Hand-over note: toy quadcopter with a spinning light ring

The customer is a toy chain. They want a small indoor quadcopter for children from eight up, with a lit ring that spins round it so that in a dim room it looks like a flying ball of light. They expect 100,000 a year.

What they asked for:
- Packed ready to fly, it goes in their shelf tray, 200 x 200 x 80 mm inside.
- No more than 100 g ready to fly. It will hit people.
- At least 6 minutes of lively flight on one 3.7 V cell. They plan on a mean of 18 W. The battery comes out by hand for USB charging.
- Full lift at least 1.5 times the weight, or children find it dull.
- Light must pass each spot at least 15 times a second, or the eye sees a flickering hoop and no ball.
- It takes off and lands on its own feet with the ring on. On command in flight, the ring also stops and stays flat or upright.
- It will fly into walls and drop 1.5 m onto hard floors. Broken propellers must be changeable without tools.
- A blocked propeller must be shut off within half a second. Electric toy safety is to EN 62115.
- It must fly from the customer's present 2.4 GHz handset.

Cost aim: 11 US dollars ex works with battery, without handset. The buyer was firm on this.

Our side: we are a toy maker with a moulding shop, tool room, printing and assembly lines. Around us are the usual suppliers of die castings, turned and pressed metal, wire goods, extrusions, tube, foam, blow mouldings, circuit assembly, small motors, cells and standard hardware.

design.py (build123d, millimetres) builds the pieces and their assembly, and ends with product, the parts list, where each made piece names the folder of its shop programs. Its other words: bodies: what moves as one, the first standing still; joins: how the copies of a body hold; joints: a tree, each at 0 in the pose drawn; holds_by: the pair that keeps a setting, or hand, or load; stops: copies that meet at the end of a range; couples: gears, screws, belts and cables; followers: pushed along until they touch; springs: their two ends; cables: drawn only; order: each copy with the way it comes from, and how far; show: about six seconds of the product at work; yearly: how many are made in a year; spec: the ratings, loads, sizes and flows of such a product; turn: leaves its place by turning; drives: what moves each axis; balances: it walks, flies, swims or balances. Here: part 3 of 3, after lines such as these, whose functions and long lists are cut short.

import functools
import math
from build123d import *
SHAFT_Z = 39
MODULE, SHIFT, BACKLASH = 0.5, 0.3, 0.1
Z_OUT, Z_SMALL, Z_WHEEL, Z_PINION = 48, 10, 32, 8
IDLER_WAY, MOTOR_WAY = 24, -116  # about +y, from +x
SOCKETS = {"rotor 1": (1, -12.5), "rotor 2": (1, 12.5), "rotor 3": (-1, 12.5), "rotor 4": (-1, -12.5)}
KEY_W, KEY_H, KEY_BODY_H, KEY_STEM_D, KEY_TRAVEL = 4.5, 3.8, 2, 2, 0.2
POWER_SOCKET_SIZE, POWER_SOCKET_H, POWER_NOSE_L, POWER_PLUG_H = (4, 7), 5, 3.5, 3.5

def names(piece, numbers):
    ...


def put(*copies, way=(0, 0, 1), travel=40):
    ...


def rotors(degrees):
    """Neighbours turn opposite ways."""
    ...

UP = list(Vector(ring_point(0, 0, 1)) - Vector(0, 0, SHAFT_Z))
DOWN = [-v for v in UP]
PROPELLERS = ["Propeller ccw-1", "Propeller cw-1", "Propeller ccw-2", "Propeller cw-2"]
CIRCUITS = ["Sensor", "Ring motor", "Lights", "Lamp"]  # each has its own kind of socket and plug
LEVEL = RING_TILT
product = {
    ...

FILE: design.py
    # Each lead is soldered to its part on the bench, ends in a plug or clip, and goes in with that part
    "order": [
        put("Frame-1"),
        {"put": ["Head lamp-1"], "path": [[-5, 0, 0], [0, 0, 35]]},
        put("Battery plug-1"),
        put("Brush-1", "Brush-2"),
        put("Screw-1", "Screw-2"),
        put("Pawl spring-1"),
        {"group": "pawl", "steps": [put("Pawl-1"), put("Axle-2", way=(0, 1, 0), travel=15)]},
        put("@pawl"),
        {"group": "idler", "steps": [put("Compound gear-1"), put("Axle-1", way=(0, 1, 0), travel=15)]},
        put("@idler"),
        {"group": "sensor", "steps": [put("Sensor board-1"), put("Angle sensor-1", "Angle sensor rotor-1", way=(0, -1, 0), travel=10)]},
        {"group": "far core", "steps": [put("Core-1"), put("Sleeve-1", way=(0, 1, 0), travel=70)]},
        {"group": "near core", "steps": [put("Core-2"), put("Sleeve-2", way=(0, -1, 0), travel=70)]},
        {"group": "shaft", "steps": [put("@far core"), put("@sensor", way=(0, -1, 0), travel=20), put("Output gear-1", way=(0, -1, 0), travel=20),
                                     put("@near core", way=(0, -1, 0), travel=20), put("Bush-1", way=(0, 1, 0), travel=60), put("Bush-2", way=(0, -1, 0), travel=60)]},
        # The output gear rolls into mesh as the shaft goes down.
        {**put("@shaft"), "turn": {"at": [MODULE * Z_OUT / 2 / math.cos(math.radians(IDLER_WAY)), 0, SHAFT_Z], "axis": [0, 1, 0], "angle": 14}},
        {"group": "drive", "steps": [put("Ring motor-1", "Ring motor shaft-1"), put("Pinion-1", way=(0, 1, 0), travel=8)]},
        put("@drive"),
        put("Gear cover-1"),
        put(*names("Screw", range(3, 6))),
        *[put(f"Rotor motor-{n}", f"Rotor shaft-{n}") for n in range(1, 5)],
        {"group": "board", "steps": [put("Flight board-1"), put(*names("Socket", range(1, 5)), *[f"{circuit} socket-1" for circuit in CIRCUITS], travel=10),
                                     put("Power key-1", "Key plunger-1", travel=10), put("Power socket-1", way=(0, 0, -1), travel=10),
                                     put("Barometer foam-1", travel=10)]},
        put("@board"),
        put(*names("Screw", range(6, 9))),
        {"put": ["Power plug-1"], "path": [[0, 0, -POWER_NOSE_L - 0.5], [15, 0, 0]]},
        put(*[f"Plug-{n + 1}" for n, (side, _) in enumerate(SOCKETS.values()) if side > 0], "Ring motor plug-1", "Lamp plug-1", way=(1, 0, 0), travel=10),
        put(*[f"Plug-{n + 1}" for n, (side, _) in enumerate(SOCKETS.values()) if side < 0], "Sensor plug-1", "Lights plug-1", way=(-1, 0, 0), travel=10),
        put("Button-1"),
        put("Canopy-1"),
        put("Guard-1"),
        put("Battery-1", way=(-1, 0, 0), travel=60),
        put("Ring bottom-1", way=DOWN, travel=70),
        put("LED strip-1", way=UP, travel=60),
        put("Strip clip-1", "Strip clip-2", way=UP, travel=15),
        put("Ring top-1", way=UP, travel=60),
        put("Screw-9", "Screw-10", way=UP, travel=15),
        put("Screw-11", "Screw-12", way=DOWN, travel=15),
        put(*PROPELLERS, travel=15),
    ],
    "show": [
        {"move": {"button": -KEY_TRAVEL}, "seconds": 0.3},
        {"move": {"button": 0, "ring": LEVEL}, "seconds": 0.7},
        {"light": True, "move": rotors(1080), "seconds": 1},
        {"move": {"ring": LEVEL + 930, **rotors(6840)}, "seconds": 3.5, "steady": True},
        {"move": {"ring": LEVEL + 900, **rotors(7560)}, "seconds": 0.5, "steady": True},  # back onto the pawl, level for landing
    ],
    "spec": {"grams": 87, "volts": 3.7, "watts": 18, "run_hours": 0.1},
}
